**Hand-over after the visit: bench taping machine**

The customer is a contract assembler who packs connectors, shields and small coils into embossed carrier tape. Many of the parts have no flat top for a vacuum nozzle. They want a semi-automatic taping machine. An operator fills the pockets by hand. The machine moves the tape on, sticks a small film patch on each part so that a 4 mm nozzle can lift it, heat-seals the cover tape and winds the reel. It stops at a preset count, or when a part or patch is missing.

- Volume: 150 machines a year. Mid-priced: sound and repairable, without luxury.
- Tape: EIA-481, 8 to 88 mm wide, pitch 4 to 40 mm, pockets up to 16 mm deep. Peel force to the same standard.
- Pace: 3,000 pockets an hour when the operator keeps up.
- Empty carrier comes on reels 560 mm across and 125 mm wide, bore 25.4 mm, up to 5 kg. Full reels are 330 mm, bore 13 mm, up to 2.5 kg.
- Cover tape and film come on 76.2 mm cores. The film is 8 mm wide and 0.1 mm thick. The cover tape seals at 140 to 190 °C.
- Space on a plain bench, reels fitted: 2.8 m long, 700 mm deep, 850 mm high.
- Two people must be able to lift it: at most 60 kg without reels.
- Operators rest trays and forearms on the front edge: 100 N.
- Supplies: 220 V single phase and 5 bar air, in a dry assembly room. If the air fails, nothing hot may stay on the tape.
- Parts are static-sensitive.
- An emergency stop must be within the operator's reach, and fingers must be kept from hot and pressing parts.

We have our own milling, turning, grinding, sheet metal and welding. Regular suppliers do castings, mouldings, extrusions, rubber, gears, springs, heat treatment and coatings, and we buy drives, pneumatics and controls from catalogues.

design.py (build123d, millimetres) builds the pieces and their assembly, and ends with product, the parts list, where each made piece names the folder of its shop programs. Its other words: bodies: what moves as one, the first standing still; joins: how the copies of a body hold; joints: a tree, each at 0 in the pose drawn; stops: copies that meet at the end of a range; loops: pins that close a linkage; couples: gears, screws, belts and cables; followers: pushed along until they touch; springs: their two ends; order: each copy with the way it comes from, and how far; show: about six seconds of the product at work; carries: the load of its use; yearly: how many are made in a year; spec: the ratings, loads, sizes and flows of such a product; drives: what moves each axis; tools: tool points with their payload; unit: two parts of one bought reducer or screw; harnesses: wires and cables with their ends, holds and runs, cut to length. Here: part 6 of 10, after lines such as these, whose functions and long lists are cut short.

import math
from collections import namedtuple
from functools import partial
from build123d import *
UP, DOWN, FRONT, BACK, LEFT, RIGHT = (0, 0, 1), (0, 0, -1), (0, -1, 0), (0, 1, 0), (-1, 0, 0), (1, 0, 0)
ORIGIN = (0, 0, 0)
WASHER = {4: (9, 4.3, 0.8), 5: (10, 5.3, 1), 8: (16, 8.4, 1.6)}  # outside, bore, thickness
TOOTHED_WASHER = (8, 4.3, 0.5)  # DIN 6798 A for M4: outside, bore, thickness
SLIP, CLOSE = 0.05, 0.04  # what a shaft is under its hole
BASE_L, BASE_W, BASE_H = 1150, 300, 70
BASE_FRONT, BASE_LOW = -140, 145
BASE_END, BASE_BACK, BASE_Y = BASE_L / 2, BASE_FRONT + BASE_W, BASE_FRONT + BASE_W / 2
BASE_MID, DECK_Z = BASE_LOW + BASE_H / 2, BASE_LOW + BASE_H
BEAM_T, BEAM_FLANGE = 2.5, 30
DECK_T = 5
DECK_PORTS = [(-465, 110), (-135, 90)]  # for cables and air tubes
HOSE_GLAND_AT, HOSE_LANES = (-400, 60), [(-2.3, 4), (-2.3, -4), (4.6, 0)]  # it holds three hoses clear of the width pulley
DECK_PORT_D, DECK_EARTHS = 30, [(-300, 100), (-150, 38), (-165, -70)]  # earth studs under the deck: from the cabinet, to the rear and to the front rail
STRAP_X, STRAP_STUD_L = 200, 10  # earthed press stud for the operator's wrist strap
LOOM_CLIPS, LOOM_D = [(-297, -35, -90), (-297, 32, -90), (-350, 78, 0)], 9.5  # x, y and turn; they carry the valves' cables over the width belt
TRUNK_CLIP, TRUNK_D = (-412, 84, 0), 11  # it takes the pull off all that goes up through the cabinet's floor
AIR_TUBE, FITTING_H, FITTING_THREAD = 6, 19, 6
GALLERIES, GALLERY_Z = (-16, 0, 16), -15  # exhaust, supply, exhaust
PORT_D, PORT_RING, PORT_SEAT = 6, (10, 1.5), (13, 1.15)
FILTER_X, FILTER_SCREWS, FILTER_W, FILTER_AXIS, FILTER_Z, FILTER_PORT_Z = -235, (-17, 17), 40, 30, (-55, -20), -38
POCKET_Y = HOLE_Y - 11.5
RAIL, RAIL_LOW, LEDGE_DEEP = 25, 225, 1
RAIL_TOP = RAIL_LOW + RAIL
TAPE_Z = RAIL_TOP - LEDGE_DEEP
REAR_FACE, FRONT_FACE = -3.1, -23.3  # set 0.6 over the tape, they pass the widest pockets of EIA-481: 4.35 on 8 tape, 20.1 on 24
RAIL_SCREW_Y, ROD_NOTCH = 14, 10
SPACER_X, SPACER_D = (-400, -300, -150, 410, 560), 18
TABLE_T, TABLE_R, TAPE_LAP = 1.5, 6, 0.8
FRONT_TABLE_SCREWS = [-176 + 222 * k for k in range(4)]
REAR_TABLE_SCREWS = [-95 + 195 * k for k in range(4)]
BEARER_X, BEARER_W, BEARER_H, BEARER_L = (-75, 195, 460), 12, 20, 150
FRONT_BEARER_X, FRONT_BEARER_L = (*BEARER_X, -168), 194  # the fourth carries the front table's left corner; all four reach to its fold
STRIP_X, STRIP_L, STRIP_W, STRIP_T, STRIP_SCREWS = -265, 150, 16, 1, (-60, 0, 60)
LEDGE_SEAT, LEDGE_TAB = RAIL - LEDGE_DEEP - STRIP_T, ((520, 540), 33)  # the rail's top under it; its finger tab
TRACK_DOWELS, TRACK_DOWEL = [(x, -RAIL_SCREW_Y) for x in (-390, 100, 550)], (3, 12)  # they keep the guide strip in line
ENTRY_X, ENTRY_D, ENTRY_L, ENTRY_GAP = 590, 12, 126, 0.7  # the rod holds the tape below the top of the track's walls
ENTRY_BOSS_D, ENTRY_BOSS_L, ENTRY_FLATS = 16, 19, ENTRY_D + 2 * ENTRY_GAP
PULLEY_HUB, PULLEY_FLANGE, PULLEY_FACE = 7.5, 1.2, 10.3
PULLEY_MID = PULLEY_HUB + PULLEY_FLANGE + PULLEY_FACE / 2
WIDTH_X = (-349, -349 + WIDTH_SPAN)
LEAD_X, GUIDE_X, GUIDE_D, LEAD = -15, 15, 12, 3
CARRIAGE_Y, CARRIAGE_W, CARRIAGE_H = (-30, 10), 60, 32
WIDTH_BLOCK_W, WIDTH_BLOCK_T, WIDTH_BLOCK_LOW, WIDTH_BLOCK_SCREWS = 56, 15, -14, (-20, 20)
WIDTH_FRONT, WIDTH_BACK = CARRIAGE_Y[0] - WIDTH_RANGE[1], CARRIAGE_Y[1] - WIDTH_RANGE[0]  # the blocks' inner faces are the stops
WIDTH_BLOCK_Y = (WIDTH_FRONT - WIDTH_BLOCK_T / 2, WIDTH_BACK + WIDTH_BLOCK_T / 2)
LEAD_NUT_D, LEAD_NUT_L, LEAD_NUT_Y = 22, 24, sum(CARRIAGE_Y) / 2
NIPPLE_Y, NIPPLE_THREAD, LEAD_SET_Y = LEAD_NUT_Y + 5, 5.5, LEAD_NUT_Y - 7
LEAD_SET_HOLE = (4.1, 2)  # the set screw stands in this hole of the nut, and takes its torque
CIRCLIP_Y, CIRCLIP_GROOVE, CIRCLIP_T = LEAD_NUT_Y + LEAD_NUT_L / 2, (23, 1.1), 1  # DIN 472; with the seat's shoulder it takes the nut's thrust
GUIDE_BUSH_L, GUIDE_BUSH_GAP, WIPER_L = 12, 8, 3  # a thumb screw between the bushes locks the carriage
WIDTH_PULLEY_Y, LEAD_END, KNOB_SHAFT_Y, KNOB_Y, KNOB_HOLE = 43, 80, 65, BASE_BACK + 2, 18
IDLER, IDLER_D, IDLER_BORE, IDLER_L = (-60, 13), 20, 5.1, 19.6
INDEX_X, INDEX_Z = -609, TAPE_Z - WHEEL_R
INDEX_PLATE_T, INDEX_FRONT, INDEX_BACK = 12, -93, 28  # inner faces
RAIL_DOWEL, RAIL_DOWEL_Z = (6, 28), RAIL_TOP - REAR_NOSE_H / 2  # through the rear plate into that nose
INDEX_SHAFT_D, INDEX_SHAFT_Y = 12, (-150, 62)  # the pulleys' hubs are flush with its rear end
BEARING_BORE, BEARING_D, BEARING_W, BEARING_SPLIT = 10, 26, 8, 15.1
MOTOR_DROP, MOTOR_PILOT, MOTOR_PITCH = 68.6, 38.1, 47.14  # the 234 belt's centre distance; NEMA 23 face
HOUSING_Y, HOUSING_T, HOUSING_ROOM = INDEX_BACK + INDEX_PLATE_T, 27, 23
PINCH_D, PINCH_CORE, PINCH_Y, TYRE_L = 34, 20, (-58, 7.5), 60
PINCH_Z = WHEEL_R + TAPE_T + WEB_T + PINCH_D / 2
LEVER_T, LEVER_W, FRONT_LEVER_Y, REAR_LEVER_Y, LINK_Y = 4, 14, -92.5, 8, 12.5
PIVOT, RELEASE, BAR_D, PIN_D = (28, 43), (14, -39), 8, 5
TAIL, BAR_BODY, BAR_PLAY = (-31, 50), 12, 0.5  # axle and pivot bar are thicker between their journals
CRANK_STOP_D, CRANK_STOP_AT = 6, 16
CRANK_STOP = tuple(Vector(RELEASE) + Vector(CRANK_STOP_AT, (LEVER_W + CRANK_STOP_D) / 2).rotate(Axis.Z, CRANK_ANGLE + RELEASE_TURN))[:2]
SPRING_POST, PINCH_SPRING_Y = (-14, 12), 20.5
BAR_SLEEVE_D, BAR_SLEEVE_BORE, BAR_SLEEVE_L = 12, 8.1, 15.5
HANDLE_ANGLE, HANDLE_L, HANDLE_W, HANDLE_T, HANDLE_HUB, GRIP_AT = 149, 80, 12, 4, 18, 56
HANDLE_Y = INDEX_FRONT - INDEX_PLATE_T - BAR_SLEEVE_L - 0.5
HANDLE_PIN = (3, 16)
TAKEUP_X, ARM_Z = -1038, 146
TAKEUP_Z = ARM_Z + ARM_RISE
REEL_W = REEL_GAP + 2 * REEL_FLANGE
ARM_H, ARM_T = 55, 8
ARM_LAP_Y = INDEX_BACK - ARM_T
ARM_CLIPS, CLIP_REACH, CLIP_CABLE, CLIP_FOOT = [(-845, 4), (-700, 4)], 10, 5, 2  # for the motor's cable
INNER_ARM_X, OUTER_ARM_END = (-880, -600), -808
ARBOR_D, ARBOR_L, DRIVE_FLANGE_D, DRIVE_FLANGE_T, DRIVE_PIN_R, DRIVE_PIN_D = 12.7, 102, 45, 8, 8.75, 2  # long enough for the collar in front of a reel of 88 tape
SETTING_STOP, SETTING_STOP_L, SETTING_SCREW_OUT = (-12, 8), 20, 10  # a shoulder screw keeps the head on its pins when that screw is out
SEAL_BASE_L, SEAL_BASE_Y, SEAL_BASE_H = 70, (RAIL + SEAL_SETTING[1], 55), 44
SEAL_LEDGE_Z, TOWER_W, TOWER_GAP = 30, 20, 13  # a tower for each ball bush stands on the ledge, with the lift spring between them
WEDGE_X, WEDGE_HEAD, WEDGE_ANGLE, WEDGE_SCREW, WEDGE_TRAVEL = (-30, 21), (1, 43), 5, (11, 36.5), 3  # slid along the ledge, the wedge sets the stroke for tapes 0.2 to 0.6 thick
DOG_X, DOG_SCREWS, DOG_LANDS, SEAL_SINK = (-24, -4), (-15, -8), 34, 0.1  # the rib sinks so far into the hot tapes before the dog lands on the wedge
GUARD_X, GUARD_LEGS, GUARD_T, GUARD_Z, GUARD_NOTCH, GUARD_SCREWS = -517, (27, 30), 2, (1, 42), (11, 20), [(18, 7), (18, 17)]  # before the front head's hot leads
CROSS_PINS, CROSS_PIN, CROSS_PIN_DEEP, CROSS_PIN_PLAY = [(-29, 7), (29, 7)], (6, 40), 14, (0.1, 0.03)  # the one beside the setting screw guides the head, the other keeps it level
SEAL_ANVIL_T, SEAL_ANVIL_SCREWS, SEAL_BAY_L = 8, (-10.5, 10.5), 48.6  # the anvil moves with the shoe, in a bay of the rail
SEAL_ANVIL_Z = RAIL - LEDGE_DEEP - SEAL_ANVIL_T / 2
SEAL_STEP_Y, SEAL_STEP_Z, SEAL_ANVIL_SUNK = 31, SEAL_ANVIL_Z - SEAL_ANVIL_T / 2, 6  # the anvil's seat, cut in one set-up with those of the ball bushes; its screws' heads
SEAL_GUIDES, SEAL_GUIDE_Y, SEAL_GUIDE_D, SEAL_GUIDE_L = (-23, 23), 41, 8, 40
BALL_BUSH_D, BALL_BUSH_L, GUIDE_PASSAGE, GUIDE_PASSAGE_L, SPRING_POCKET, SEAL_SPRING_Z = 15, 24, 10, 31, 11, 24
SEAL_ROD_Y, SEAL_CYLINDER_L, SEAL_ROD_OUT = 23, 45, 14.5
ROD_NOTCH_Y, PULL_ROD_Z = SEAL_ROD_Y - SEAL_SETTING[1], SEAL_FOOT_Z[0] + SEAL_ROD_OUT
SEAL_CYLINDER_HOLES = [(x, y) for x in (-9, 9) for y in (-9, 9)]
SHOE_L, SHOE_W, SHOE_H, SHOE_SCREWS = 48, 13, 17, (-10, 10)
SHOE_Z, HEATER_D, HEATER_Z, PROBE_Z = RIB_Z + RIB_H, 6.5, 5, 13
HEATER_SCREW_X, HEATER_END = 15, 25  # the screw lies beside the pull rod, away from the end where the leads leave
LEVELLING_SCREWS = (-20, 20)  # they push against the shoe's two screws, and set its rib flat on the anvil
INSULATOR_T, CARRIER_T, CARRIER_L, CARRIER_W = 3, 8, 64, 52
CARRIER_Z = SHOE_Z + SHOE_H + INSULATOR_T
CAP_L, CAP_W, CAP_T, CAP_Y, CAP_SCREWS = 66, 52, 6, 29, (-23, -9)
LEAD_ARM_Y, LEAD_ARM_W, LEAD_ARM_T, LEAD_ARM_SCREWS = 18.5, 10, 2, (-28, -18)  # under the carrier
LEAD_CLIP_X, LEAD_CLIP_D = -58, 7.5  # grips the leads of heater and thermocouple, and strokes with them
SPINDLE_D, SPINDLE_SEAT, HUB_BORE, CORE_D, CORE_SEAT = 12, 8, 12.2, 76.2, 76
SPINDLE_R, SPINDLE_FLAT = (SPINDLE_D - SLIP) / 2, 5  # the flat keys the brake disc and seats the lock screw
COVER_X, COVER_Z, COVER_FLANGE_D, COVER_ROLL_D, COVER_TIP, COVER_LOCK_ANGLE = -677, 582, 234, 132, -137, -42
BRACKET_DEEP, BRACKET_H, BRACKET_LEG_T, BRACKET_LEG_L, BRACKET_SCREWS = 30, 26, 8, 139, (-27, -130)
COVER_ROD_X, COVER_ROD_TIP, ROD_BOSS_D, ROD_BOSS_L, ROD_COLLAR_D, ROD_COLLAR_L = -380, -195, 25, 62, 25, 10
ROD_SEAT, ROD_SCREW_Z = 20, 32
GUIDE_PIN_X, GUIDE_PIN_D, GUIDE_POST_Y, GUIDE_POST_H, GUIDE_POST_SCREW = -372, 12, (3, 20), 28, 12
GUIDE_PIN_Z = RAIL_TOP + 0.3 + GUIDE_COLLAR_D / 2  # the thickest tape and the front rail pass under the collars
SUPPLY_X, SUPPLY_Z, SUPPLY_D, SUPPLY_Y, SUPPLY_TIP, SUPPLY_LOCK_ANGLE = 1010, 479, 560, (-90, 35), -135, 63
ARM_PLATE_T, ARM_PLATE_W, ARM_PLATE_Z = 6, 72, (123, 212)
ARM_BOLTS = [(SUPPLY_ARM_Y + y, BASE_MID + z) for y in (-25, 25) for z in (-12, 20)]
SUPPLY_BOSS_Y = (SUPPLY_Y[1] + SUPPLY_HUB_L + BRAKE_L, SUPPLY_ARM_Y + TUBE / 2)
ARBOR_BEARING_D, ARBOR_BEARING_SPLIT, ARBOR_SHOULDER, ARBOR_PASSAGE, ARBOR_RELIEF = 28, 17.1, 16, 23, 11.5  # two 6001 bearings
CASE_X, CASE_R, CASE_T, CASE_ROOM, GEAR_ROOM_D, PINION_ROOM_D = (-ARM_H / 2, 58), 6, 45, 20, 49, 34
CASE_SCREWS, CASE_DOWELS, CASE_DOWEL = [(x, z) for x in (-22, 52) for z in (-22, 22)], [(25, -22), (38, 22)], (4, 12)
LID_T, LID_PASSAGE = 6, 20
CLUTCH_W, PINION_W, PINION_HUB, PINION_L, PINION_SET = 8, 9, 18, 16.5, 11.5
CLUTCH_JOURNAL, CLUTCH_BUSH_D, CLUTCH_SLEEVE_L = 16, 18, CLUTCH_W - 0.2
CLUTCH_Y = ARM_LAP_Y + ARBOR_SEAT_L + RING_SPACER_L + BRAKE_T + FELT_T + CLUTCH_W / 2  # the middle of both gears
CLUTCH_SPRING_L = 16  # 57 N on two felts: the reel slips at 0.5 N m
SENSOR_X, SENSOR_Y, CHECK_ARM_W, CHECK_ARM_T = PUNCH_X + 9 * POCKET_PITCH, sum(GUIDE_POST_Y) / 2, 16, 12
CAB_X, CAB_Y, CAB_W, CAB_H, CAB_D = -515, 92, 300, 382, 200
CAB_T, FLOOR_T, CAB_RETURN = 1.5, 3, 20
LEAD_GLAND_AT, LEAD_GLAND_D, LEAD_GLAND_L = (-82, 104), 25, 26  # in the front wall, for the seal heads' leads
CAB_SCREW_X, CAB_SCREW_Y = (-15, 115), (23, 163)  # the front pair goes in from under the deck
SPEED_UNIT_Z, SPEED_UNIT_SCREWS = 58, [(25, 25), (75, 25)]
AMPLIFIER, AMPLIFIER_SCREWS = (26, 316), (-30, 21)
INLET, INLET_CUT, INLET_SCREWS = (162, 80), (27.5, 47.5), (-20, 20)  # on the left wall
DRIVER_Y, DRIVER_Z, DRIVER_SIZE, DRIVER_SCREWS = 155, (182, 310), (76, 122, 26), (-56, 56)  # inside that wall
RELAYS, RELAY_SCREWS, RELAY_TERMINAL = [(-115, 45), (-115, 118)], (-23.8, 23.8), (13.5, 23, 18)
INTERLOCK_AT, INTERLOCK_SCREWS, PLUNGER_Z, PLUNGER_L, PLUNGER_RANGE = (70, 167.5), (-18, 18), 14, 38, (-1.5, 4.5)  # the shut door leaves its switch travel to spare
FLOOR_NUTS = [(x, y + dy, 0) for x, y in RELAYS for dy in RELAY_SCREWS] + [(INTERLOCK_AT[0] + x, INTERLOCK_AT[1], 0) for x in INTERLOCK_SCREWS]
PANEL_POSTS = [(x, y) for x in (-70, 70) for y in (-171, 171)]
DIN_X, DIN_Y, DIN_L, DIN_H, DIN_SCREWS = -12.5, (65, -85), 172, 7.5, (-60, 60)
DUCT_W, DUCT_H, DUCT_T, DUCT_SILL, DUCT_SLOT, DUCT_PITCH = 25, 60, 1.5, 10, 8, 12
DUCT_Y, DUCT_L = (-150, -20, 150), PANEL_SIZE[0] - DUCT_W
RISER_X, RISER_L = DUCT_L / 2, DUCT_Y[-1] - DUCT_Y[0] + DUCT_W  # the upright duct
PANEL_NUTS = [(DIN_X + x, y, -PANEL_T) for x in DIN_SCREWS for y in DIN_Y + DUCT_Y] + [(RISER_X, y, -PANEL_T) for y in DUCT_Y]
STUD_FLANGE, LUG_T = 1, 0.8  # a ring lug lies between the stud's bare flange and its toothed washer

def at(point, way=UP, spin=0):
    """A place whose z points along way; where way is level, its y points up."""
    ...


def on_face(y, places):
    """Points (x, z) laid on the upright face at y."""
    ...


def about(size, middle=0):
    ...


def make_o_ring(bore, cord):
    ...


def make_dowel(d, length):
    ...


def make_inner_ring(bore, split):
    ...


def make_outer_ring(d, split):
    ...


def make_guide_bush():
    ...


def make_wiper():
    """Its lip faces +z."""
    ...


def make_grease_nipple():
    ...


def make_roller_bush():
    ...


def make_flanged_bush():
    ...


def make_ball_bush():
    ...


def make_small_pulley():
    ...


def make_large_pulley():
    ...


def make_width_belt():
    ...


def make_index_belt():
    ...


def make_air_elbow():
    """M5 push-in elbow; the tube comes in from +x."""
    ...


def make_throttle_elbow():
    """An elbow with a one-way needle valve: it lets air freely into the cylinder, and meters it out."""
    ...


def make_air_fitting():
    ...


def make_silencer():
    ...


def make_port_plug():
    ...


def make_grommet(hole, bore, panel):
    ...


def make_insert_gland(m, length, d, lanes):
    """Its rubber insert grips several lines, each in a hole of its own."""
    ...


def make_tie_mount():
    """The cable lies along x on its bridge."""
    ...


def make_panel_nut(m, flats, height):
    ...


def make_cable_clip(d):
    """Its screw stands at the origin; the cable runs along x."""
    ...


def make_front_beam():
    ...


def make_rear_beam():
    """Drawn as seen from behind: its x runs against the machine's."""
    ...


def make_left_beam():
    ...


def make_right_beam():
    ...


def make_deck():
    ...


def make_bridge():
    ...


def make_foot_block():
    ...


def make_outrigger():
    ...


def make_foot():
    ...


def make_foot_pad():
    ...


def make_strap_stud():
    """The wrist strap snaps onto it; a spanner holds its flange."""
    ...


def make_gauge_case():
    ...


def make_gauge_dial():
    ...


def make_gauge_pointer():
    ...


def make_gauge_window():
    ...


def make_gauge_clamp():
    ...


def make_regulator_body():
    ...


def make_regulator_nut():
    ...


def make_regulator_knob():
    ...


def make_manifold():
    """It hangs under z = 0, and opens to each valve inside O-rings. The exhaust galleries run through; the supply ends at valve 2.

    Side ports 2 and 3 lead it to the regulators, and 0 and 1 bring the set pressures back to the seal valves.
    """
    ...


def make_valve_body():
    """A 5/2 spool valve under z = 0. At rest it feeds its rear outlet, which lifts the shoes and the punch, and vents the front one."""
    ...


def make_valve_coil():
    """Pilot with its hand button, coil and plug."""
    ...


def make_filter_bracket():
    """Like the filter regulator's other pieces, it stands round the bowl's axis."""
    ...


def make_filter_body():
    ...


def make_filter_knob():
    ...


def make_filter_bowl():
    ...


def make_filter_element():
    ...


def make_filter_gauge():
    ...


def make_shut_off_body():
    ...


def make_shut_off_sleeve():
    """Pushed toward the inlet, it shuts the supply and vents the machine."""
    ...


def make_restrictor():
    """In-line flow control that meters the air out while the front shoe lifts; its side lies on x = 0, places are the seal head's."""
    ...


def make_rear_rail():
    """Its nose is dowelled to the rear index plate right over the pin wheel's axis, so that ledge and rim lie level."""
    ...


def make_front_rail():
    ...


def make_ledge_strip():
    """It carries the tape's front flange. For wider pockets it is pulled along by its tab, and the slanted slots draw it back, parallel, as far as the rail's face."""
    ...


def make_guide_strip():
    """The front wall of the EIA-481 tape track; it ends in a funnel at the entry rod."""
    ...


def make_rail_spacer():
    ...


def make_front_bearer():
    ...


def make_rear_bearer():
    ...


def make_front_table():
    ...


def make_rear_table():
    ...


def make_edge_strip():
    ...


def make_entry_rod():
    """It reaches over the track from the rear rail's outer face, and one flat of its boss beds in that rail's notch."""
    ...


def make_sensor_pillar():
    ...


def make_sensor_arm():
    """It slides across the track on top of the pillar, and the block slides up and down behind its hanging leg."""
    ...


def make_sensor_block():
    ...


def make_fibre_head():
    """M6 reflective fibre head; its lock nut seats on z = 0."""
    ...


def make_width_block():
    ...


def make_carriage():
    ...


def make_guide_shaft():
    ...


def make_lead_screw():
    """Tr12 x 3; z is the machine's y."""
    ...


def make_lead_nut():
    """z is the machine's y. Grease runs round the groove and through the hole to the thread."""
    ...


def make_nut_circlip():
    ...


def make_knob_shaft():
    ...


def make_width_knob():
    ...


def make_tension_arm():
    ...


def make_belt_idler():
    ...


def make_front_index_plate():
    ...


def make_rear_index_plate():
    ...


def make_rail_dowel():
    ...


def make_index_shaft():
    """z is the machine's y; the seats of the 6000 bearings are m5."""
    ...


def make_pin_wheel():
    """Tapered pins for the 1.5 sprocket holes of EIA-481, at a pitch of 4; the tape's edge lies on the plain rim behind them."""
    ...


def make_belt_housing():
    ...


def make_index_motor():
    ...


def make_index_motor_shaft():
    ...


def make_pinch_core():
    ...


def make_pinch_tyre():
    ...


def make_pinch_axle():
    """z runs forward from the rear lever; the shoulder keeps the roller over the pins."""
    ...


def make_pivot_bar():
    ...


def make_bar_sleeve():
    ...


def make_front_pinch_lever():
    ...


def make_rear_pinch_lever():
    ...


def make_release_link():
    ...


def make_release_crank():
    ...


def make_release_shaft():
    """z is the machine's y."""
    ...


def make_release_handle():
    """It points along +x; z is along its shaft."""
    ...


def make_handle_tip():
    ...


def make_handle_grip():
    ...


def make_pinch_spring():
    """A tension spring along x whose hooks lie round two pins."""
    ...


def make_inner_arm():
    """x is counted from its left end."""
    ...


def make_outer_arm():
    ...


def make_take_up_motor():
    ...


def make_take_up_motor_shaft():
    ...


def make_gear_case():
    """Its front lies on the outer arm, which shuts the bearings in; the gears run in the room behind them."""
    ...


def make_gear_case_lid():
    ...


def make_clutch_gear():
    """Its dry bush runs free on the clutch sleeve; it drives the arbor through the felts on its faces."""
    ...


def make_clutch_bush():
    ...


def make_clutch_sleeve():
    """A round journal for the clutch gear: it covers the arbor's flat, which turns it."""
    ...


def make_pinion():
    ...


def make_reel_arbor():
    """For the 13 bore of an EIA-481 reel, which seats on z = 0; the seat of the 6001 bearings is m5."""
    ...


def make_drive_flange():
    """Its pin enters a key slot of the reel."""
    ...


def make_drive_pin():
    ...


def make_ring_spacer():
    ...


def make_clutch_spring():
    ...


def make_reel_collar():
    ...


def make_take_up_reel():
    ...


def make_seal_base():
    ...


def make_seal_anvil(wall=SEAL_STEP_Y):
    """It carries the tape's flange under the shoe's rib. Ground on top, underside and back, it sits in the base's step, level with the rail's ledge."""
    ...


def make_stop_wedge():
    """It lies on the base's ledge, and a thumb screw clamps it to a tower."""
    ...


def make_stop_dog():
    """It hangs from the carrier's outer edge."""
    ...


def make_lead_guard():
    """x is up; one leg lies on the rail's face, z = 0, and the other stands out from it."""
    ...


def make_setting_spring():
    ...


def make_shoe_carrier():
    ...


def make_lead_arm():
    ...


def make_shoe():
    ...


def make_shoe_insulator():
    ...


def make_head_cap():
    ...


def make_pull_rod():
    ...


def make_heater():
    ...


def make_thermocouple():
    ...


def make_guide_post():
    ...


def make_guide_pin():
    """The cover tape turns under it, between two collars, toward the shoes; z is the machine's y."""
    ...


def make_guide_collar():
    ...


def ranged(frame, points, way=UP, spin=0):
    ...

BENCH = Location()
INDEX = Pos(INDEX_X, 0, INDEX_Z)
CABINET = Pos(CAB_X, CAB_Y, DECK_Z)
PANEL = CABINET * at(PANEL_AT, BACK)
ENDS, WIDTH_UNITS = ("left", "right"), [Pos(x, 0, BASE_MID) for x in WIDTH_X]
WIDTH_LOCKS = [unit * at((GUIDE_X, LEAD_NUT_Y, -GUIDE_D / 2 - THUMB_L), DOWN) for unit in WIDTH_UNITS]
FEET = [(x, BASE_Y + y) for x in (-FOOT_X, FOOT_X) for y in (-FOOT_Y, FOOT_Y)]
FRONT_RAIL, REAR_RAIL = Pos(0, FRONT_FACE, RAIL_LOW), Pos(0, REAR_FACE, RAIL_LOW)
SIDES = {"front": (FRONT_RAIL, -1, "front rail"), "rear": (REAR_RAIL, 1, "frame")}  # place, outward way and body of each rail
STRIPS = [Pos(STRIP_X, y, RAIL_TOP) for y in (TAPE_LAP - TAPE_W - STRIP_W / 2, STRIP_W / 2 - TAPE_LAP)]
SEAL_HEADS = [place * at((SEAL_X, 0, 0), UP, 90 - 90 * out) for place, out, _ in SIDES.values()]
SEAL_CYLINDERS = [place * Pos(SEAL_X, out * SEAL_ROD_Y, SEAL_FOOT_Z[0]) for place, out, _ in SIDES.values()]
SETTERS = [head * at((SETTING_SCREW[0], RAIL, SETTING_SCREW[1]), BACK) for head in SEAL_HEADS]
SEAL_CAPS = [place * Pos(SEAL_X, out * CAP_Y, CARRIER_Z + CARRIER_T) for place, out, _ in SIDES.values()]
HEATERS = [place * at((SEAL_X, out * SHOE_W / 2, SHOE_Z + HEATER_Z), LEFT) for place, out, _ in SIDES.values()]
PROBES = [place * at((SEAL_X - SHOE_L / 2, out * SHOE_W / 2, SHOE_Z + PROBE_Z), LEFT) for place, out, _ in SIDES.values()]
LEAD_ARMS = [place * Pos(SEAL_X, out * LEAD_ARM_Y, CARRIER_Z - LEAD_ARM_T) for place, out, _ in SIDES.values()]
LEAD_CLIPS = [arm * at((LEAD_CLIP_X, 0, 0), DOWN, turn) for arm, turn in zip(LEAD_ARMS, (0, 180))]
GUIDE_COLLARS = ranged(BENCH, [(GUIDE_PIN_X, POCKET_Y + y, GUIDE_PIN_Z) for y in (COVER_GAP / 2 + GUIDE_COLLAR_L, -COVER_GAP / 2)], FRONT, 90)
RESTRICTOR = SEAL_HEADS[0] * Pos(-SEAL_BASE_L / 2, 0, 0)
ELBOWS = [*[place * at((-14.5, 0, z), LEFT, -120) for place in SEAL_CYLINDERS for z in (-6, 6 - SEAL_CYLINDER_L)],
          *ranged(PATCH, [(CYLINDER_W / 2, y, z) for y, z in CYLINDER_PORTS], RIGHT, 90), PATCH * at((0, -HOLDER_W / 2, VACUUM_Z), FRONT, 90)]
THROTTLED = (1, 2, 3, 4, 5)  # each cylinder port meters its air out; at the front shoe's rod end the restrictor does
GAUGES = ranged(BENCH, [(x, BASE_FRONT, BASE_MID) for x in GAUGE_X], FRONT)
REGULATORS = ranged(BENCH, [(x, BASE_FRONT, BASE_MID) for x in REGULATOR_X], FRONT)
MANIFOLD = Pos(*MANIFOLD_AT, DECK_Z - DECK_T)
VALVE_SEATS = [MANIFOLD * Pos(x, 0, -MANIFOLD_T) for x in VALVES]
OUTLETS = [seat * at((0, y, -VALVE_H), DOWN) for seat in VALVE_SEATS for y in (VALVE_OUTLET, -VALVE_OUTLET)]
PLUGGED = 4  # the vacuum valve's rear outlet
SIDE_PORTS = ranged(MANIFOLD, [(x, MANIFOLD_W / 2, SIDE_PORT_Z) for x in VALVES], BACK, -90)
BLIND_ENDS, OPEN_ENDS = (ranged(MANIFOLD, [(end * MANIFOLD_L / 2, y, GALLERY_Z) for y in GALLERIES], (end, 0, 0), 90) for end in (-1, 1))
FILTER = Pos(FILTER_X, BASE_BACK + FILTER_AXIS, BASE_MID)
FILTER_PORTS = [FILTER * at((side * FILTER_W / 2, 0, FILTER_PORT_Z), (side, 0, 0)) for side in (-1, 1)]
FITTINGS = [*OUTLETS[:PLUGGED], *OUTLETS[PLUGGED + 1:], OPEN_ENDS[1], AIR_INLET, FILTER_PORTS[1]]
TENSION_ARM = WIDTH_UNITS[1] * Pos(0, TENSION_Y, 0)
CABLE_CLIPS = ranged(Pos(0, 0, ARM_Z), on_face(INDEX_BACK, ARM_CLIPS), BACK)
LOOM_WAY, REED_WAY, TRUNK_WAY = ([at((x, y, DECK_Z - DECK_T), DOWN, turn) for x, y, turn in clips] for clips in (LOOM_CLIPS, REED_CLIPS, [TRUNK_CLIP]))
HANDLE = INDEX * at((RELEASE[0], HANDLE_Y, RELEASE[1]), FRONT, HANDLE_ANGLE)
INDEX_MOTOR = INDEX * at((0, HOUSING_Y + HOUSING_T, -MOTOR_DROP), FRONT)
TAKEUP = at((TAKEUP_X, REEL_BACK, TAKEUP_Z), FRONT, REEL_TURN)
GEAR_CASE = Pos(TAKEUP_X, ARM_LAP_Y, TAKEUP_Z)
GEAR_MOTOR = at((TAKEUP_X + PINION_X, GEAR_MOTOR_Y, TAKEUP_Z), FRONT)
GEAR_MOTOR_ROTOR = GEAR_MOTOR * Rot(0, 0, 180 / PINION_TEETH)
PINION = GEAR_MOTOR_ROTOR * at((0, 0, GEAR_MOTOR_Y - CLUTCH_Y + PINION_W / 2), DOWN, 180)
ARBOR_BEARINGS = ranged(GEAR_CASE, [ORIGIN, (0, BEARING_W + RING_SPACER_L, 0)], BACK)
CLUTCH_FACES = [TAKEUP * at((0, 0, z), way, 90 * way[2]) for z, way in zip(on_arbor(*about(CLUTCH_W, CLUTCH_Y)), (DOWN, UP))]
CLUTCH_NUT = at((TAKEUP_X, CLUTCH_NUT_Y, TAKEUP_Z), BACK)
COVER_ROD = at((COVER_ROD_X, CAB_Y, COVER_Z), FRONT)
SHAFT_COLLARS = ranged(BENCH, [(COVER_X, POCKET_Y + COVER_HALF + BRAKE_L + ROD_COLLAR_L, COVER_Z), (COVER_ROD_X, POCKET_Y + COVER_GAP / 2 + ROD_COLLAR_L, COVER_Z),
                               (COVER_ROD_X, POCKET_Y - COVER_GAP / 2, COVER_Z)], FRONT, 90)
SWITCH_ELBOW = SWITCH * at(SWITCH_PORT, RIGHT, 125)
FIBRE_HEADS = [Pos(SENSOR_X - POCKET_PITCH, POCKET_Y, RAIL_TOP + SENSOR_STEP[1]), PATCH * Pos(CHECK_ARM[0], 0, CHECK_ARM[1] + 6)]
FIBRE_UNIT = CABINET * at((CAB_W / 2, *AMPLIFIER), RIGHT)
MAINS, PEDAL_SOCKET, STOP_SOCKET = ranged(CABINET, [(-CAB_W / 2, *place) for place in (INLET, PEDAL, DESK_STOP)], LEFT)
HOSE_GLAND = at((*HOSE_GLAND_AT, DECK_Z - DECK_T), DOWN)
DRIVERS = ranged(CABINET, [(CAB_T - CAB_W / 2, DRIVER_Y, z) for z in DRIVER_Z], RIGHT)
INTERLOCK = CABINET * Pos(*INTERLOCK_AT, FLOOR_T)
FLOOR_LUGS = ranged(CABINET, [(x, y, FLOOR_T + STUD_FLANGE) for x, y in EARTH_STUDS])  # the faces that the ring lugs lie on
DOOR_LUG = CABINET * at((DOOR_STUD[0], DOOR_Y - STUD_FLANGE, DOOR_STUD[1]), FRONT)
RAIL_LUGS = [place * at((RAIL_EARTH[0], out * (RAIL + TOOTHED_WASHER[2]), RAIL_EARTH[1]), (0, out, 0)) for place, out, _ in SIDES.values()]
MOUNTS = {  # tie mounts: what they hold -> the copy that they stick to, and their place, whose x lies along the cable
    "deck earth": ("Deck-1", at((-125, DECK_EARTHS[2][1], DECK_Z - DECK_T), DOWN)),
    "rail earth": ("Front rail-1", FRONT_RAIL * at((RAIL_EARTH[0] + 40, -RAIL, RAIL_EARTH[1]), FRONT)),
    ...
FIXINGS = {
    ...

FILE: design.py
    "cover bracket nut": ("Nut M5", "frame", [CABINET * at((CAB_T - CAB_W / 2, BRACKET_DEEP / 2, COVER_Z - DECK_Z + BRACKET_SCREWS[1]), RIGHT)]),
    "cover spindle": ("Cap screw M6x35", "frame", [at((COVER_X, CAB_Y + BRACKET_DEEP, COVER_Z), BACK)]),
    "rod boss": ("Cap screw M6x40", "frame", [COVER_ROD * Pos(0, 0, ROD_SCREW_Z)]),
    "cover rod": ("Set screw M4x6", "frame", [COVER_ROD * at((0, -SPINDLE_R - 6, ROD_BOSS_L - ROD_SEAT / 2), FRONT)]),
    "fixed collars": ("Set screw M4x6", "frame", [place * at((SPINDLE_R + 6, 0, ROD_COLLAR_L / 2), RIGHT) for place in SHAFT_COLLARS[:2]]),
    "front collar": ("Cap screw M4x25", "frame", [SHAFT_COLLARS[2] * at((SPINDLE_R + 25, 0, ROD_COLLAR_L / 2), RIGHT)]),
    "speed controller": ("Cap screw M4x8", "frame", ranged(CABINET, [(CAB_T - CAB_W / 2, y, SPEED_UNIT_Z + z) for y, z in SPEED_UNIT_SCREWS], RIGHT)),
    "amplifier": ("Cap screw M3x20", "frame", ranged(FIBRE_UNIT, [(0, y, 12) for y in AMPLIFIER_SCREWS])),
    "amplifier nuts": ("Nut M3", "frame", ranged(FIBRE_UNIT, [(0, y, -CAB_T) for y in AMPLIFIER_SCREWS], DOWN)),
    "mains inlet": ("Countersunk screw M3x10", "frame", ranged(MAINS, [(x, 0, 3) for x in INLET_SCREWS])),
    "mains inlet nuts": ("Nut M3", "frame", ranged(MAINS, [(x, 0, -CAB_T) for x in INLET_SCREWS], DOWN)),
    "earth washers": ("Toothed washer M4", "frame", [place * Pos(0, 0, LUG_T) for place in FLOOR_LUGS]),
    "earth nuts": ("Nut M4", "frame", [place * Pos(0, 0, LUG_T + TOOTHED_WASHER[2]) for place in FLOOR_LUGS]),
    "floor nuts": ("Clinch nut M4", "frame", ranged(CABINET, FLOOR_NUTS, DOWN)),
    "plate nuts": ("Clinch nut M4", "frame", ranged(PANEL, PANEL_NUTS, DOWN)),
    "relays": ("Cap screw M4x8", "frame", ranged(CABINET, [(x, y + dy, FLOOR_T + 3) for x, y in RELAYS for dy in RELAY_SCREWS])),
    "mounting plate": ("Button screw M4x10", "frame", ranged(PANEL, [(x, y, 0) for x, y in PANEL_POSTS])),
    "top-hat rails": ("Button screw M4x6", "frame", ranged(PANEL, [(DIN_X + x, y, 1) for x in DIN_SCREWS for y in DIN_Y])),
    "ducts": ("Button screw M4x6", "frame", ranged(PANEL, [(x, y, DUCT_T) for x in (*[DIN_X + x for x in DIN_SCREWS], RISER_X) for y in DUCT_Y])),
    "drivers": ("Button screw M4x10", "frame", [place * at((0, y, -CAB_T), DOWN) for place in DRIVERS for y in DRIVER_SCREWS]),
    "driver nuts": ("Nut M4", "frame", [place * Pos(0, y, 4) for place in DRIVERS for y in DRIVER_SCREWS]),
    "door switch": ("Cap screw M4x8", "frame", ranged(INTERLOCK, [(x, 0, 3) for x in INTERLOCK_SCREWS])),
    "door earth washer": ("Toothed washer M4", "door", [DOOR_LUG * Pos(0, 0, LUG_T)]),
    "door earth": ("Nut M4", "door", [DOOR_LUG * Pos(0, 0, LUG_T + TOOTHED_WASHER[2])]),

    "supply arm": ("Cap screw M6x16", "frame", ranged(BENCH, [(BASE_END + ARM_PLATE_T, y, z) for y, z in ARM_BOLTS], RIGHT)),
    "supply arm nuts": ("Nut M6", "frame", ranged(BENCH, [(BASE_END - BEAM_T, y, z) for y, z in ARM_BOLTS], LEFT)),
    "supply spindle": ("Cap screw M6x40", "frame", [at((SUPPLY_X, SUPPLY_BOSS_Y[1], SUPPLY_Z), BACK)]),
}
for end, unit, lock in zip(ENDS, WIDTH_UNITS, WIDTH_LOCKS):
    FIXINGS |= {
        f"{end} width blocks": ("Countersunk screw M5x16", "frame", ranged(unit, [(x, y, BASE_H / 2) for x in WIDTH_BLOCK_SCREWS for y in WIDTH_BLOCK_Y])),
        f"{end} guide shaft": ("Set screw M4x6", "frame", ranged(unit, [(GUIDE_X, y, -GUIDE_D / 2 - 6) for y in WIDTH_BLOCK_Y], DOWN)),
        f"{end} lead nut": ("Set screw M4x6", "front rail", [unit * at((LEAD_X, LEAD_SET_Y, LEAD_SET_HOLE[1] - LEAD_NUT_D / 2 - 6), DOWN)]),
        f"{end} width lock": ("Thumb screw M4x20", f"{end} width lock", [lock]),
        f"{end} pulley": ("Set screw M4x4", f"{end} screw", [unit * at((LEAD_X, WIDTH_PULLEY_Y + PULLEY_HUB / 2, -7.5), DOWN)]),
    }
for k, (side, (place, out, body)) in enumerate(SIDES.items()):
    FIXINGS |= {
        f"{side} bearers": ("Cap screw M6x30", body, ranged(place, [(x, out * 7, RAIL - BEARER_H / 2) for x in (FRONT_BEARER_X, BEARER_X)[k]], (0, -out, 0))),
        f"{side} table washers": ("Toothed washer M4", body, ranged(place, [(x, out * RAIL_SCREW_Y, RAIL + TABLE_T) for x in (FRONT_TABLE_SCREWS, REAR_TABLE_SCREWS)[k]])),
        f"{side} table": (("Button screw M4x12", "Button screw M4x10")[k], body, ranged(place, [(x, out * RAIL_SCREW_Y, RAIL + TABLE_T + TOOTHED_WASHER[2]) for x in (FRONT_TABLE_SCREWS, REAR_TABLE_SCREWS)[k]])),
        f"{side} rail earth washer": ("Toothed washer M4", body, [RAIL_LUGS[k] * Pos(0, 0, -TOOTHED_WASHER[2])]),
        f"{side} rail earth": ("Cap screw M4x8", body, [RAIL_LUGS[k] * Pos(0, 0, LUG_T)]),
        f"{side} edge strip": (("Button screw M3x8", "Button screw M3x6")[k], body, ranged(STRIPS[k], [(x, 0, STRIP_T) for x in STRIP_SCREWS])),
        f"{side} setting stop": ("Shoulder screw 5x20", body, ranged(SEAL_HEADS[k], on_face(RAIL, [SETTING_STOP]), BACK)),
        f"{side} setting washer": ("Washer M5", f"{side} seal head", [SETTERS[k] * Pos(0, 0, SEAL_BASE_Y[1] - RAIL)]),
        f"{side} setting screw": ("Cap screw M5x40", f"{side} setting screw", [SETTERS[k] * Pos(0, 0, SEAL_BASE_Y[1] - RAIL + WASHER[5][2])]),
        f"{side} seal anvil": ("Cap screw M4x25", f"{side} seal head", ranged(SEAL_HEADS[k], [(x, SEAL_BASE_Y[1] - SEAL_ANVIL_SUNK, SEAL_ANVIL_Z) for x in SEAL_ANVIL_SCREWS], BACK)),
        f"{side} stop wedge": ("Tall thumb screw M4x12", f"{side} seal head", ranged(SEAL_HEADS[k], on_face(SEAL_GUIDE_Y + TOWER_W / 2 + LEVER_T, [WEDGE_SCREW]), BACK)),
        f"{side} stop dog": ("Cap screw M3x12", f"{side} shoe", ranged(SEAL_HEADS[k], [(x, CARRIER_W + LEVER_T, CARRIER_Z + CARRIER_T / 2) for x in DOG_SCREWS], BACK)),
        f"{side} seal cylinder": ("Cap screw M3x50", f"{side} seal head", ranged(SEAL_CYLINDERS[k], [(x, y, -SEAL_CYLINDER_L) for x, y in SEAL_CYLINDER_HOLES], DOWN)),
        f"{side} shoe": ("Countersunk screw M3x16", f"{side} shoe", ranged(SEAL_HEADS[k], [(x, SHOE_W / 2, CARRIER_Z + CARRIER_T) for x in SHOE_SCREWS])),
        f"{side} shoe levelling": ("Set screw M4x6", f"{side} shoe", ranged(SEAL_HEADS[k], [(x, SHOE_W / 2, CARRIER_Z + 6) for x in LEVELLING_SCREWS])),
        f"{side} heater": ("Set screw M3x3", f"{side} shoe", [SEAL_HEADS[k] * at((out * HEATER_SCREW_X, (SHOE_W + HEATER_D - CLOSE) / 2 + 3, SHOE_Z + HEATER_Z), BACK)]),
        f"{side} pull rod": ("Countersunk screw M4x16", f"{side} shoe", [SEAL_HEADS[k] * Pos(0, SEAL_ROD_Y, CARRIER_Z + CARRIER_T)]),
        f"{side} head cap": ("Cap screw M4x10", f"{side} shoe", ranged(SEAL_CAPS[k], [(x, 0, CAP_T - 3) for x in CAP_SCREWS])),
        f"{side} lead arm": ("Cap screw M3x8", f"{side} shoe", ranged(LEAD_ARMS[k], [(x, 0, 0) for x in LEAD_ARM_SCREWS], DOWN)),
        f"{side} lead clip": ("Cap screw M3x8", f"{side} shoe", [LEAD_ARMS[k] * Pos(LEAD_CLIP_X, 0, LEAD_ARM_T)]),
        f"{side} lead clip nut": ("Nut M3", f"{side} shoe", [LEAD_CLIPS[k] * Pos(0, 0, CLIP_FOOT)]),
    }


def fixings(name, shape):
    return [place * shape for piece, _, places in FIXINGS.values() if piece == name for place in places]


def each(places, shape, shift=ORIGIN):
    return [place * Pos(*shift) * shape for place in places]


if __name__ == "__main__":
    assembly = Compound(children=[
        Pos(0, BASE_FRONT, BASE_MID) * make_front_beam(),  # Front beam

        at((0, BASE_BACK, BASE_MID), UP, 180) * make_rear_beam(),  # Rear beam
        at((-BASE_END, BASE_Y, BASE_MID), UP, -90) * make_left_beam(),  # Left beam
        at((BASE_END, BASE_Y, BASE_MID), UP, 90) * make_right_beam(),  # Right beam
        Pos(0, 0, DECK_Z) * make_deck(),  # Deck
        Pos(WIDTH_X[1], 0, DECK_Z) * make_bridge(),  # Bridge
        *each([Pos(x, y, BASE_LOW + BEAM_T) for x, y in FEET], make_foot_block()),  # Foot block
        *each([Pos(CAB_X + x, BASE_BACK, DECK_Z) for x in CAB_SCREW_X], make_outrigger()),  # Outrigger
        *each([Pos(x, y, 0) for x, y in FEET], make_foot()),  # Levelling foot
        *each([Pos(x, y, 0) for x, y in FEET], make_foot_pad()),  # Foot pad
        at((STRAP_X, BASE_FRONT, BASE_MID), FRONT) * make_strap_stud(),  # Strap stud
        Pos(*DECK_PORTS[1], DECK_Z) * make_grommet(DECK_PORT_D, 24, DECK_T),  # Deck grommet
        HOSE_GLAND * make_insert_gland(LEAD_GLAND_D, LEAD_GLAND_L, AIR_TUBE, HOSE_LANES),  # Hose gland
        HOSE_GLAND * Pos(0, 0, -DECK_T - 5) * make_panel_nut(LEAD_GLAND_D, 30, 5),  # Hose gland nut

        *each(GAUGES, make_gauge_case()),  # Gauge case
        *each(GAUGES, make_gauge_dial()),  # Gauge dial
        *each([place * Rot(0, 0, 225) for place in GAUGES], make_gauge_pointer()),  # Gauge pointer
        *each(GAUGES, make_gauge_window(), (0, 0, 6.3)),  # Gauge window
        *each(GAUGES, make_gauge_clamp(), (0, 0, -BEAM_T - 8)),  # Gauge clamp
        *each(REGULATORS, make_regulator_body()),  # Regulator body
        *each(REGULATORS, make_regulator_nut()),  # Regulator nut
        *each(REGULATORS, make_regulator_knob()),  # Regulator knob
        MANIFOLD * make_manifold(),  # Valve manifold
        *each([seat * Pos(0, y, PORT_SEAT[1] / 2) for seat in VALVE_SEATS for y in GALLERIES], make_o_ring(*PORT_RING)),  # Port ring
        *each(VALVE_SEATS, make_valve_body()),  # Valve body
        *each(VALVE_SEATS, make_valve_coil()),  # Valve coil
        *each(FITTINGS, make_air_fitting()),  # Air fitting
        *each(OPEN_ENDS[::2], make_silencer()),  # Silencer
        *each([*BLIND_ENDS[::2], OUTLETS[PLUGGED]], make_port_plug()),  # Port plug
        FILTER * make_filter_body(),  # Filter regulator
        FILTER * make_filter_bracket(),  # Filter bracket
        FILTER * make_filter_knob(),  # Filter knob
        FILTER * make_filter_bowl(),  # Filter bowl
        FILTER * make_filter_element(),  # Filter element
        FILTER * at((0, FILTER_W / 2 + 3, FILTER_PORT_Z), BACK) * make_filter_gauge(),  # Filter gauge
        FILTER_PORTS[0] * make_shut_off_body(),  # Shut-off valve body
        FILTER_PORTS[0] * make_shut_off_sleeve(),  # Shut-off valve sleeve
        RESTRICTOR * make_restrictor(),  # Restrictor
        *each([place for k, place in enumerate(ELBOWS) if k not in THROTTLED] + [*SIDE_PORTS, SWITCH_ELBOW], make_air_elbow()),  # Air elbow
        *each([ELBOWS[k] for k in THROTTLED], make_throttle_elbow()),  # Throttle elbow

        *each([unit * Pos(0, y, 0) for unit in WIDTH_UNITS for y in WIDTH_BLOCK_Y], make_width_block()),  # Width block
        *each([unit * at((LEAD_X, y, 0), way) for unit in WIDTH_UNITS for y, way in ((WIDTH_FRONT, BACK), (WIDTH_BACK, FRONT))], make_flanged_bush()),  # Flanged bush
        *each([unit * at((GUIDE_X, WIDTH_FRONT - WIDTH_BLOCK_T, 0), BACK) for unit in WIDTH_UNITS], make_guide_shaft()),  # Guide shaft
        *each(WIDTH_UNITS, make_carriage()),  # Carriage
        *each([unit * at((GUIDE_X, y, 0), way) for unit in WIDTH_UNITS for y, way in zip(about(GUIDE_BUSH_GAP, LEAD_NUT_Y), (FRONT, BACK))], make_guide_bush()),  # Guide bush
        *each([unit * at((GUIDE_X, y, 0), way) for unit in WIDTH_UNITS for y, way in zip(CARRIAGE_Y, (FRONT, BACK))], make_wiper()),  # Wiper
        *each([unit * at((LEAD_X, NIPPLE_Y, -CARRIAGE_H / 2), DOWN) for unit in WIDTH_UNITS], make_grease_nipple()),  # Grease nipple
        *each([unit * at((LEAD_X, 0, 0), BACK, 180) for unit in WIDTH_UNITS], make_lead_screw()),  # Lead screw
        *each([unit * at((LEAD_X, 0, 0), BACK) for unit in WIDTH_UNITS], make_lead_nut()),  # Lead nut
        *each([unit * at((LEAD_X, CIRCLIP_Y, 0), BACK) for unit in WIDTH_UNITS], make_nut_circlip()),  # Nut circlip
        *each([*[unit * at((LEAD_X, WIDTH_PULLEY_Y, 0), BACK, 180) for unit in WIDTH_UNITS], INDEX * at((0, INDEX_SHAFT_Y[1], -MOTOR_DROP), FRONT)], make_small_pulley()),  # Small pulley
        WIDTH_UNITS[1] * Pos(0, WIDTH_PULLEY_Y + PULLEY_MID, 0) * make_width_belt(),  # Width belt
        TENSION_ARM * make_tension_arm(),  # Tension arm
        TENSION_ARM * at((IDLER[0], LEVER_T + 0.2, IDLER[1]), BACK) * make_belt_idler(),  # Belt idler
        WIDTH_UNITS[1] * at((LEAD_X, KNOB_SHAFT_Y, 0), BACK, 180) * make_knob_shaft(),  # Knob shaft
        WIDTH_UNITS[1] * at((LEAD_X, KNOB_Y, 0), BACK, 180) * make_width_knob(),  # Width knob

        FRONT_RAIL * make_front_rail(),  # Front rail
        FRONT_RAIL * Pos(0, 0, LEDGE_SEAT) * make_ledge_strip(),  # Ledge strip
        FRONT_RAIL * Pos(0, 0, RAIL - LEDGE_DEEP) * make_guide_strip(),  # Guide strip
        *each(ranged(FRONT_RAIL, [(x, y, RAIL) for x, y in TRACK_DOWELS], DOWN), make_dowel(*TRACK_DOWEL)),  # Track dowel
        REAR_RAIL * make_rear_rail(),  # Rear rail
        *each([Pos(x, REAR_FACE + RAIL_SCREW_Y, DECK_Z) for x in SPACER_X], make_rail_spacer()),  # Rail spacer
        *each(ranged(FRONT_RAIL, [(x, -RAIL, RAIL) for x in FRONT_BEARER_X], UP, 180), make_front_bearer()),  # Front bearer
        *each(ranged(REAR_RAIL, [(x, RAIL, RAIL) for x in BEARER_X]), make_rear_bearer()),  # Rear bearer
        Pos(0, FRONT_FACE, RAIL_TOP) * make_front_table(),  # Front table
        Pos(0, REAR_FACE, RAIL_TOP) * make_rear_table(),  # Rear table
        *each(STRIPS, make_edge_strip()),  # Edge strip
        at((ENTRY_X, REAR_FACE + RAIL, TAPE_Z + ENTRY_FLATS / 2), FRONT) * make_entry_rod(),  # Entry rod
        Pos(SENSOR_X, SENSOR_Y, RAIL_TOP) * make_sensor_pillar(),  # Sensor pillar
        Pos(SENSOR_X, 0, RAIL_TOP) * make_sensor_arm(),  # Sensor arm
        Pos(SENSOR_X, POCKET_Y, RAIL_TOP) * make_sensor_block(),  # Sensor block
        *each(FIBRE_HEADS, make_fibre_head()),  # Fibre head
        Pos(GUIDE_PIN_X, 0, RAIL_TOP) * make_guide_post(),  # Guide post
        at((GUIDE_PIN_X, 0, GUIDE_PIN_Z), BACK) * make_guide_pin(),  # Guide pin
        *each(GUIDE_COLLARS, make_guide_collar()),  # Guide collar

        INDEX * Pos(0, INDEX_FRONT, 0) * make_front_index_plate(),  # Front index plate
        INDEX * Pos(0, INDEX_BACK, 0) * make_rear_index_plate(),  # Rear index plate
        at((INDEX_X, HOUSING_Y, RAIL_DOWEL_Z), FRONT) * make_rail_dowel(),  # Rail dowel
        *each([INDEX * at((0, INDEX_FRONT, 0), FRONT), INDEX * at((0, INDEX_BACK, 0), BACK)], make_outer_ring(BEARING_D, BEARING_SPLIT)),  # Bearing outer ring
        *each([INDEX * at((0, INDEX_FRONT, 0), FRONT), INDEX * at((0, INDEX_BACK, 0), BACK)], make_inner_ring(BEARING_BORE, BEARING_SPLIT)),  # Bearing inner ring
        INDEX * at(ORIGIN, BACK) * make_index_shaft(),  # Index shaft
        INDEX * at((0, REAR_FACE, 0), BACK) * make_pin_wheel(),  # Pin wheel
        INDEX * at((0, INDEX_SHAFT_Y[1], 0), FRONT) * make_large_pulley(),  # Large pulley
        INDEX * Pos(0, INDEX_SHAFT_Y[1] - PULLEY_MID, 0) * make_index_belt(),  # Index belt
        INDEX * Pos(0, HOUSING_Y, 0) * make_belt_housing(),  # Belt housing
        INDEX_MOTOR * make_index_motor(),  # Index motor
        INDEX_MOTOR * make_index_motor_shaft(),  # Index motor shaft
        INDEX * at((PIVOT[0], INDEX_FRONT, PIVOT[1]), BACK) * make_pivot_bar(),  # Pivot bar
        *each(ranged(INDEX, on_face(INDEX_BACK, [PIVOT]) + [(RELEASE[0], y + BAR_SLEEVE_L, RELEASE[1]) for y in (HANDLE_Y, REAR_LEVER_Y + LEVER_T)], FRONT), make_bar_sleeve()),  # Bar sleeve
        INDEX * Pos(0, FRONT_LEVER_Y, 0) * make_front_pinch_lever(),  # Front pinch lever
        INDEX * Pos(0, REAR_LEVER_Y, 0) * make_rear_pinch_lever(),  # Rear pinch lever
        INDEX * at((0, REAR_LEVER_Y, PINCH_Z), FRONT) * make_pinch_axle(),  # Pinch axle
        INDEX * at((0, PINCH_Y[0], PINCH_Z), BACK) * make_pinch_core(),  # Pinch roller core
        INDEX * at((0, PINCH_Y[0], PINCH_Z), BACK) * make_pinch_tyre(),  # Pinch tyre
        *each([INDEX * at((0, y, PINCH_Z), way) for y, way in zip(PINCH_Y, (BACK, FRONT))], make_roller_bush()),  # Roller bush
        INDEX * Pos(0, LINK_Y, 0) * make_release_link(),  # Release link
        INDEX * Pos(0, REAR_LEVER_Y, 0) * make_release_crank(),  # Release crank
        INDEX * at((RELEASE[0], 0, RELEASE[1]), BACK, -HANDLE_ANGLE) * make_release_shaft(),  # Release shaft
        HANDLE * make_release_handle(),  # Release handle
        HANDLE * make_handle_tip(),  # Handle tip
        HANDLE * at((GRIP_AT, HANDLE_T / 2, HANDLE_W / 2), BACK) * make_handle_grip(),  # Handle grip
        INDEX * at((CRANK_STOP[0], REAR_LEVER_Y, CRANK_STOP[1]), BACK) * make_dowel(CRANK_STOP_D, 30),  # Crank stop
        HANDLE * at((0, -HANDLE_PIN[1] / 2, HANDLE_W / 2), BACK) * make_dowel(*HANDLE_PIN),  # Handle pin
        INDEX * at((SPRING_POST[0], PINCH_SPRING_Y, SPRING_POST[1]), FRONT, math.degrees(math.atan2(TAIL[1] - SPRING_POST[1], TAIL[0] - SPRING_POST[0]))) * make_pinch_spring(),  # Pinch spring

        Pos(INNER_ARM_X[0], ARM_LAP_Y, ARM_Z) * make_inner_arm(),  # Inner arm
        GEAR_CASE * Pos(0, -ARM_T, 0) * make_outer_arm(),  # Outer arm
        GEAR_CASE * make_gear_case(),  # Gear case
        GEAR_CASE * Pos(0, CASE_T, 0) * make_gear_case_lid(),  # Gear case lid
        *each(ranged(GEAR_CASE, on_face(CASE_T + LID_T, CASE_DOWELS), FRONT), make_dowel(*CASE_DOWEL)),  # Case dowel
        *each(ARBOR_BEARINGS, make_outer_ring(ARBOR_BEARING_D, ARBOR_BEARING_SPLIT)),  # Arbor bearing outer ring
        *each(ARBOR_BEARINGS, make_inner_ring(SPINDLE_D, ARBOR_BEARING_SPLIT)),  # Arbor bearing inner ring
        *each(ARBOR_BEARINGS, make_ring_spacer(), (0, 0, BEARING_W)),  # Ring spacer
        at((TAKEUP_X, CLUTCH_Y - CLUTCH_W / 2, TAKEUP_Z), BACK) * make_clutch_gear(),  # Clutch gear
        at((TAKEUP_X, CLUTCH_Y - CLUTCH_SLEEVE_L / 2, TAKEUP_Z), BACK) * make_clutch_bush(),  # Clutch bush
        CLUTCH_FACES[0] * Pos(0, 0, (CLUTCH_W - CLUTCH_SLEEVE_L) / 2) * make_clutch_sleeve(),  # Clutch sleeve
        CLUTCH_NUT * Pos(0, 0, -CLUTCH_SPRING_L) * make_clutch_spring(),  # Clutch spring
        PINION * make_pinion(),  # Pinion
        GEAR_MOTOR * make_take_up_motor(),  # Take-up motor
        GEAR_MOTOR_ROTOR * make_take_up_motor_shaft(),  # Take-up motor shaft
        TAKEUP * make_reel_arbor(),  # Reel arbor
        TAKEUP * make_drive_flange(),  # Drive flange
        TAKEUP * Pos(DRIVE_PIN_R, 0, 0) * make_drive_pin(),  # Drive pin
        TAKEUP * make_take_up_reel(),  # Take-up reel
        TAKEUP * Pos(0, 0, REEL_W) * make_reel_collar(),  # Reel collar
        *each(CABLE_CLIPS + REED_WAY, make_cable_clip(CLIP_CABLE)),  # Cable clip
        *each(LOOM_WAY, make_cable_clip(LOOM_D)),  # Loom clip
        *each(TRUNK_WAY, make_cable_clip(TRUNK_D)),  # Trunk clip
        *each([place for _, place in MOUNTS.values()], make_tie_mount()),  # Tie mount

        *each(SEAL_HEADS, make_seal_base()),  # Seal base
        *each(SEAL_HEADS, make_seal_anvil(), (0, 0, SEAL_ANVIL_Z)),  # Seal anvil
        *each(SEAL_HEADS, make_stop_wedge(), (0, SEAL_GUIDE_Y + TOWER_W / 2, 0)),  # Stop wedge
        *each(SEAL_HEADS, make_stop_dog(), (0, CARRIER_W, 0)),  # Stop dog
        FRONT_RAIL * at((GUARD_X, -RAIL, 0), BACK, 90) * make_lead_guard(),  # Lead guard
        *each([pin for head in SEAL_HEADS for pin in ranged(head, on_face(RAIL - CROSS_PIN_DEEP, CROSS_PINS), BACK)], make_dowel(*CROSS_PIN)),  # Cross pin
        *each(SETTERS, make_setting_spring()),  # Setting spring
        *each([head * Pos(x, SEAL_GUIDE_Y, SEAL_BASE_H - BALL_BUSH_L) for head in SEAL_HEADS for x in SEAL_GUIDES], make_ball_bush()),  # Ball bush
        *each([head * Pos(x, SEAL_GUIDE_Y, CARRIER_Z + CARRIER_T - SEAL_GUIDE_L) for head in SEAL_HEADS for x in SEAL_GUIDES], make_dowel(SEAL_GUIDE_D, SEAL_GUIDE_L)),  # Seal guide pin
        *each(SEAL_HEADS, make_shoe_carrier(), (0, 0, CARRIER_Z)),  # Shoe carrier
        *each(SEAL_HEADS, make_shoe_insulator(), (0, 0, SHOE_Z + SHOE_H)),  # Shoe insulator
        *each(SEAL_HEADS, make_shoe(), (0, 0, SHOE_Z)),  # Seal shoe

        *each(HEATERS, make_heater()),  # Heater
        *each(PROBES, make_thermocouple()),  # Thermocouple
        *each(LEAD_ARMS, make_lead_arm()),  # Lead arm
        *each(LEAD_CLIPS, make_cable_clip(LEAD_CLIP_D)),  # Lead clip
        *each(SEAL_CAPS, make_head_cap()),  # Head cap
        *each(SEAL_HEADS, make_pull_rod(), (0, SEAL_ROD_Y, PULL_ROD_Z)),  # Pull rod
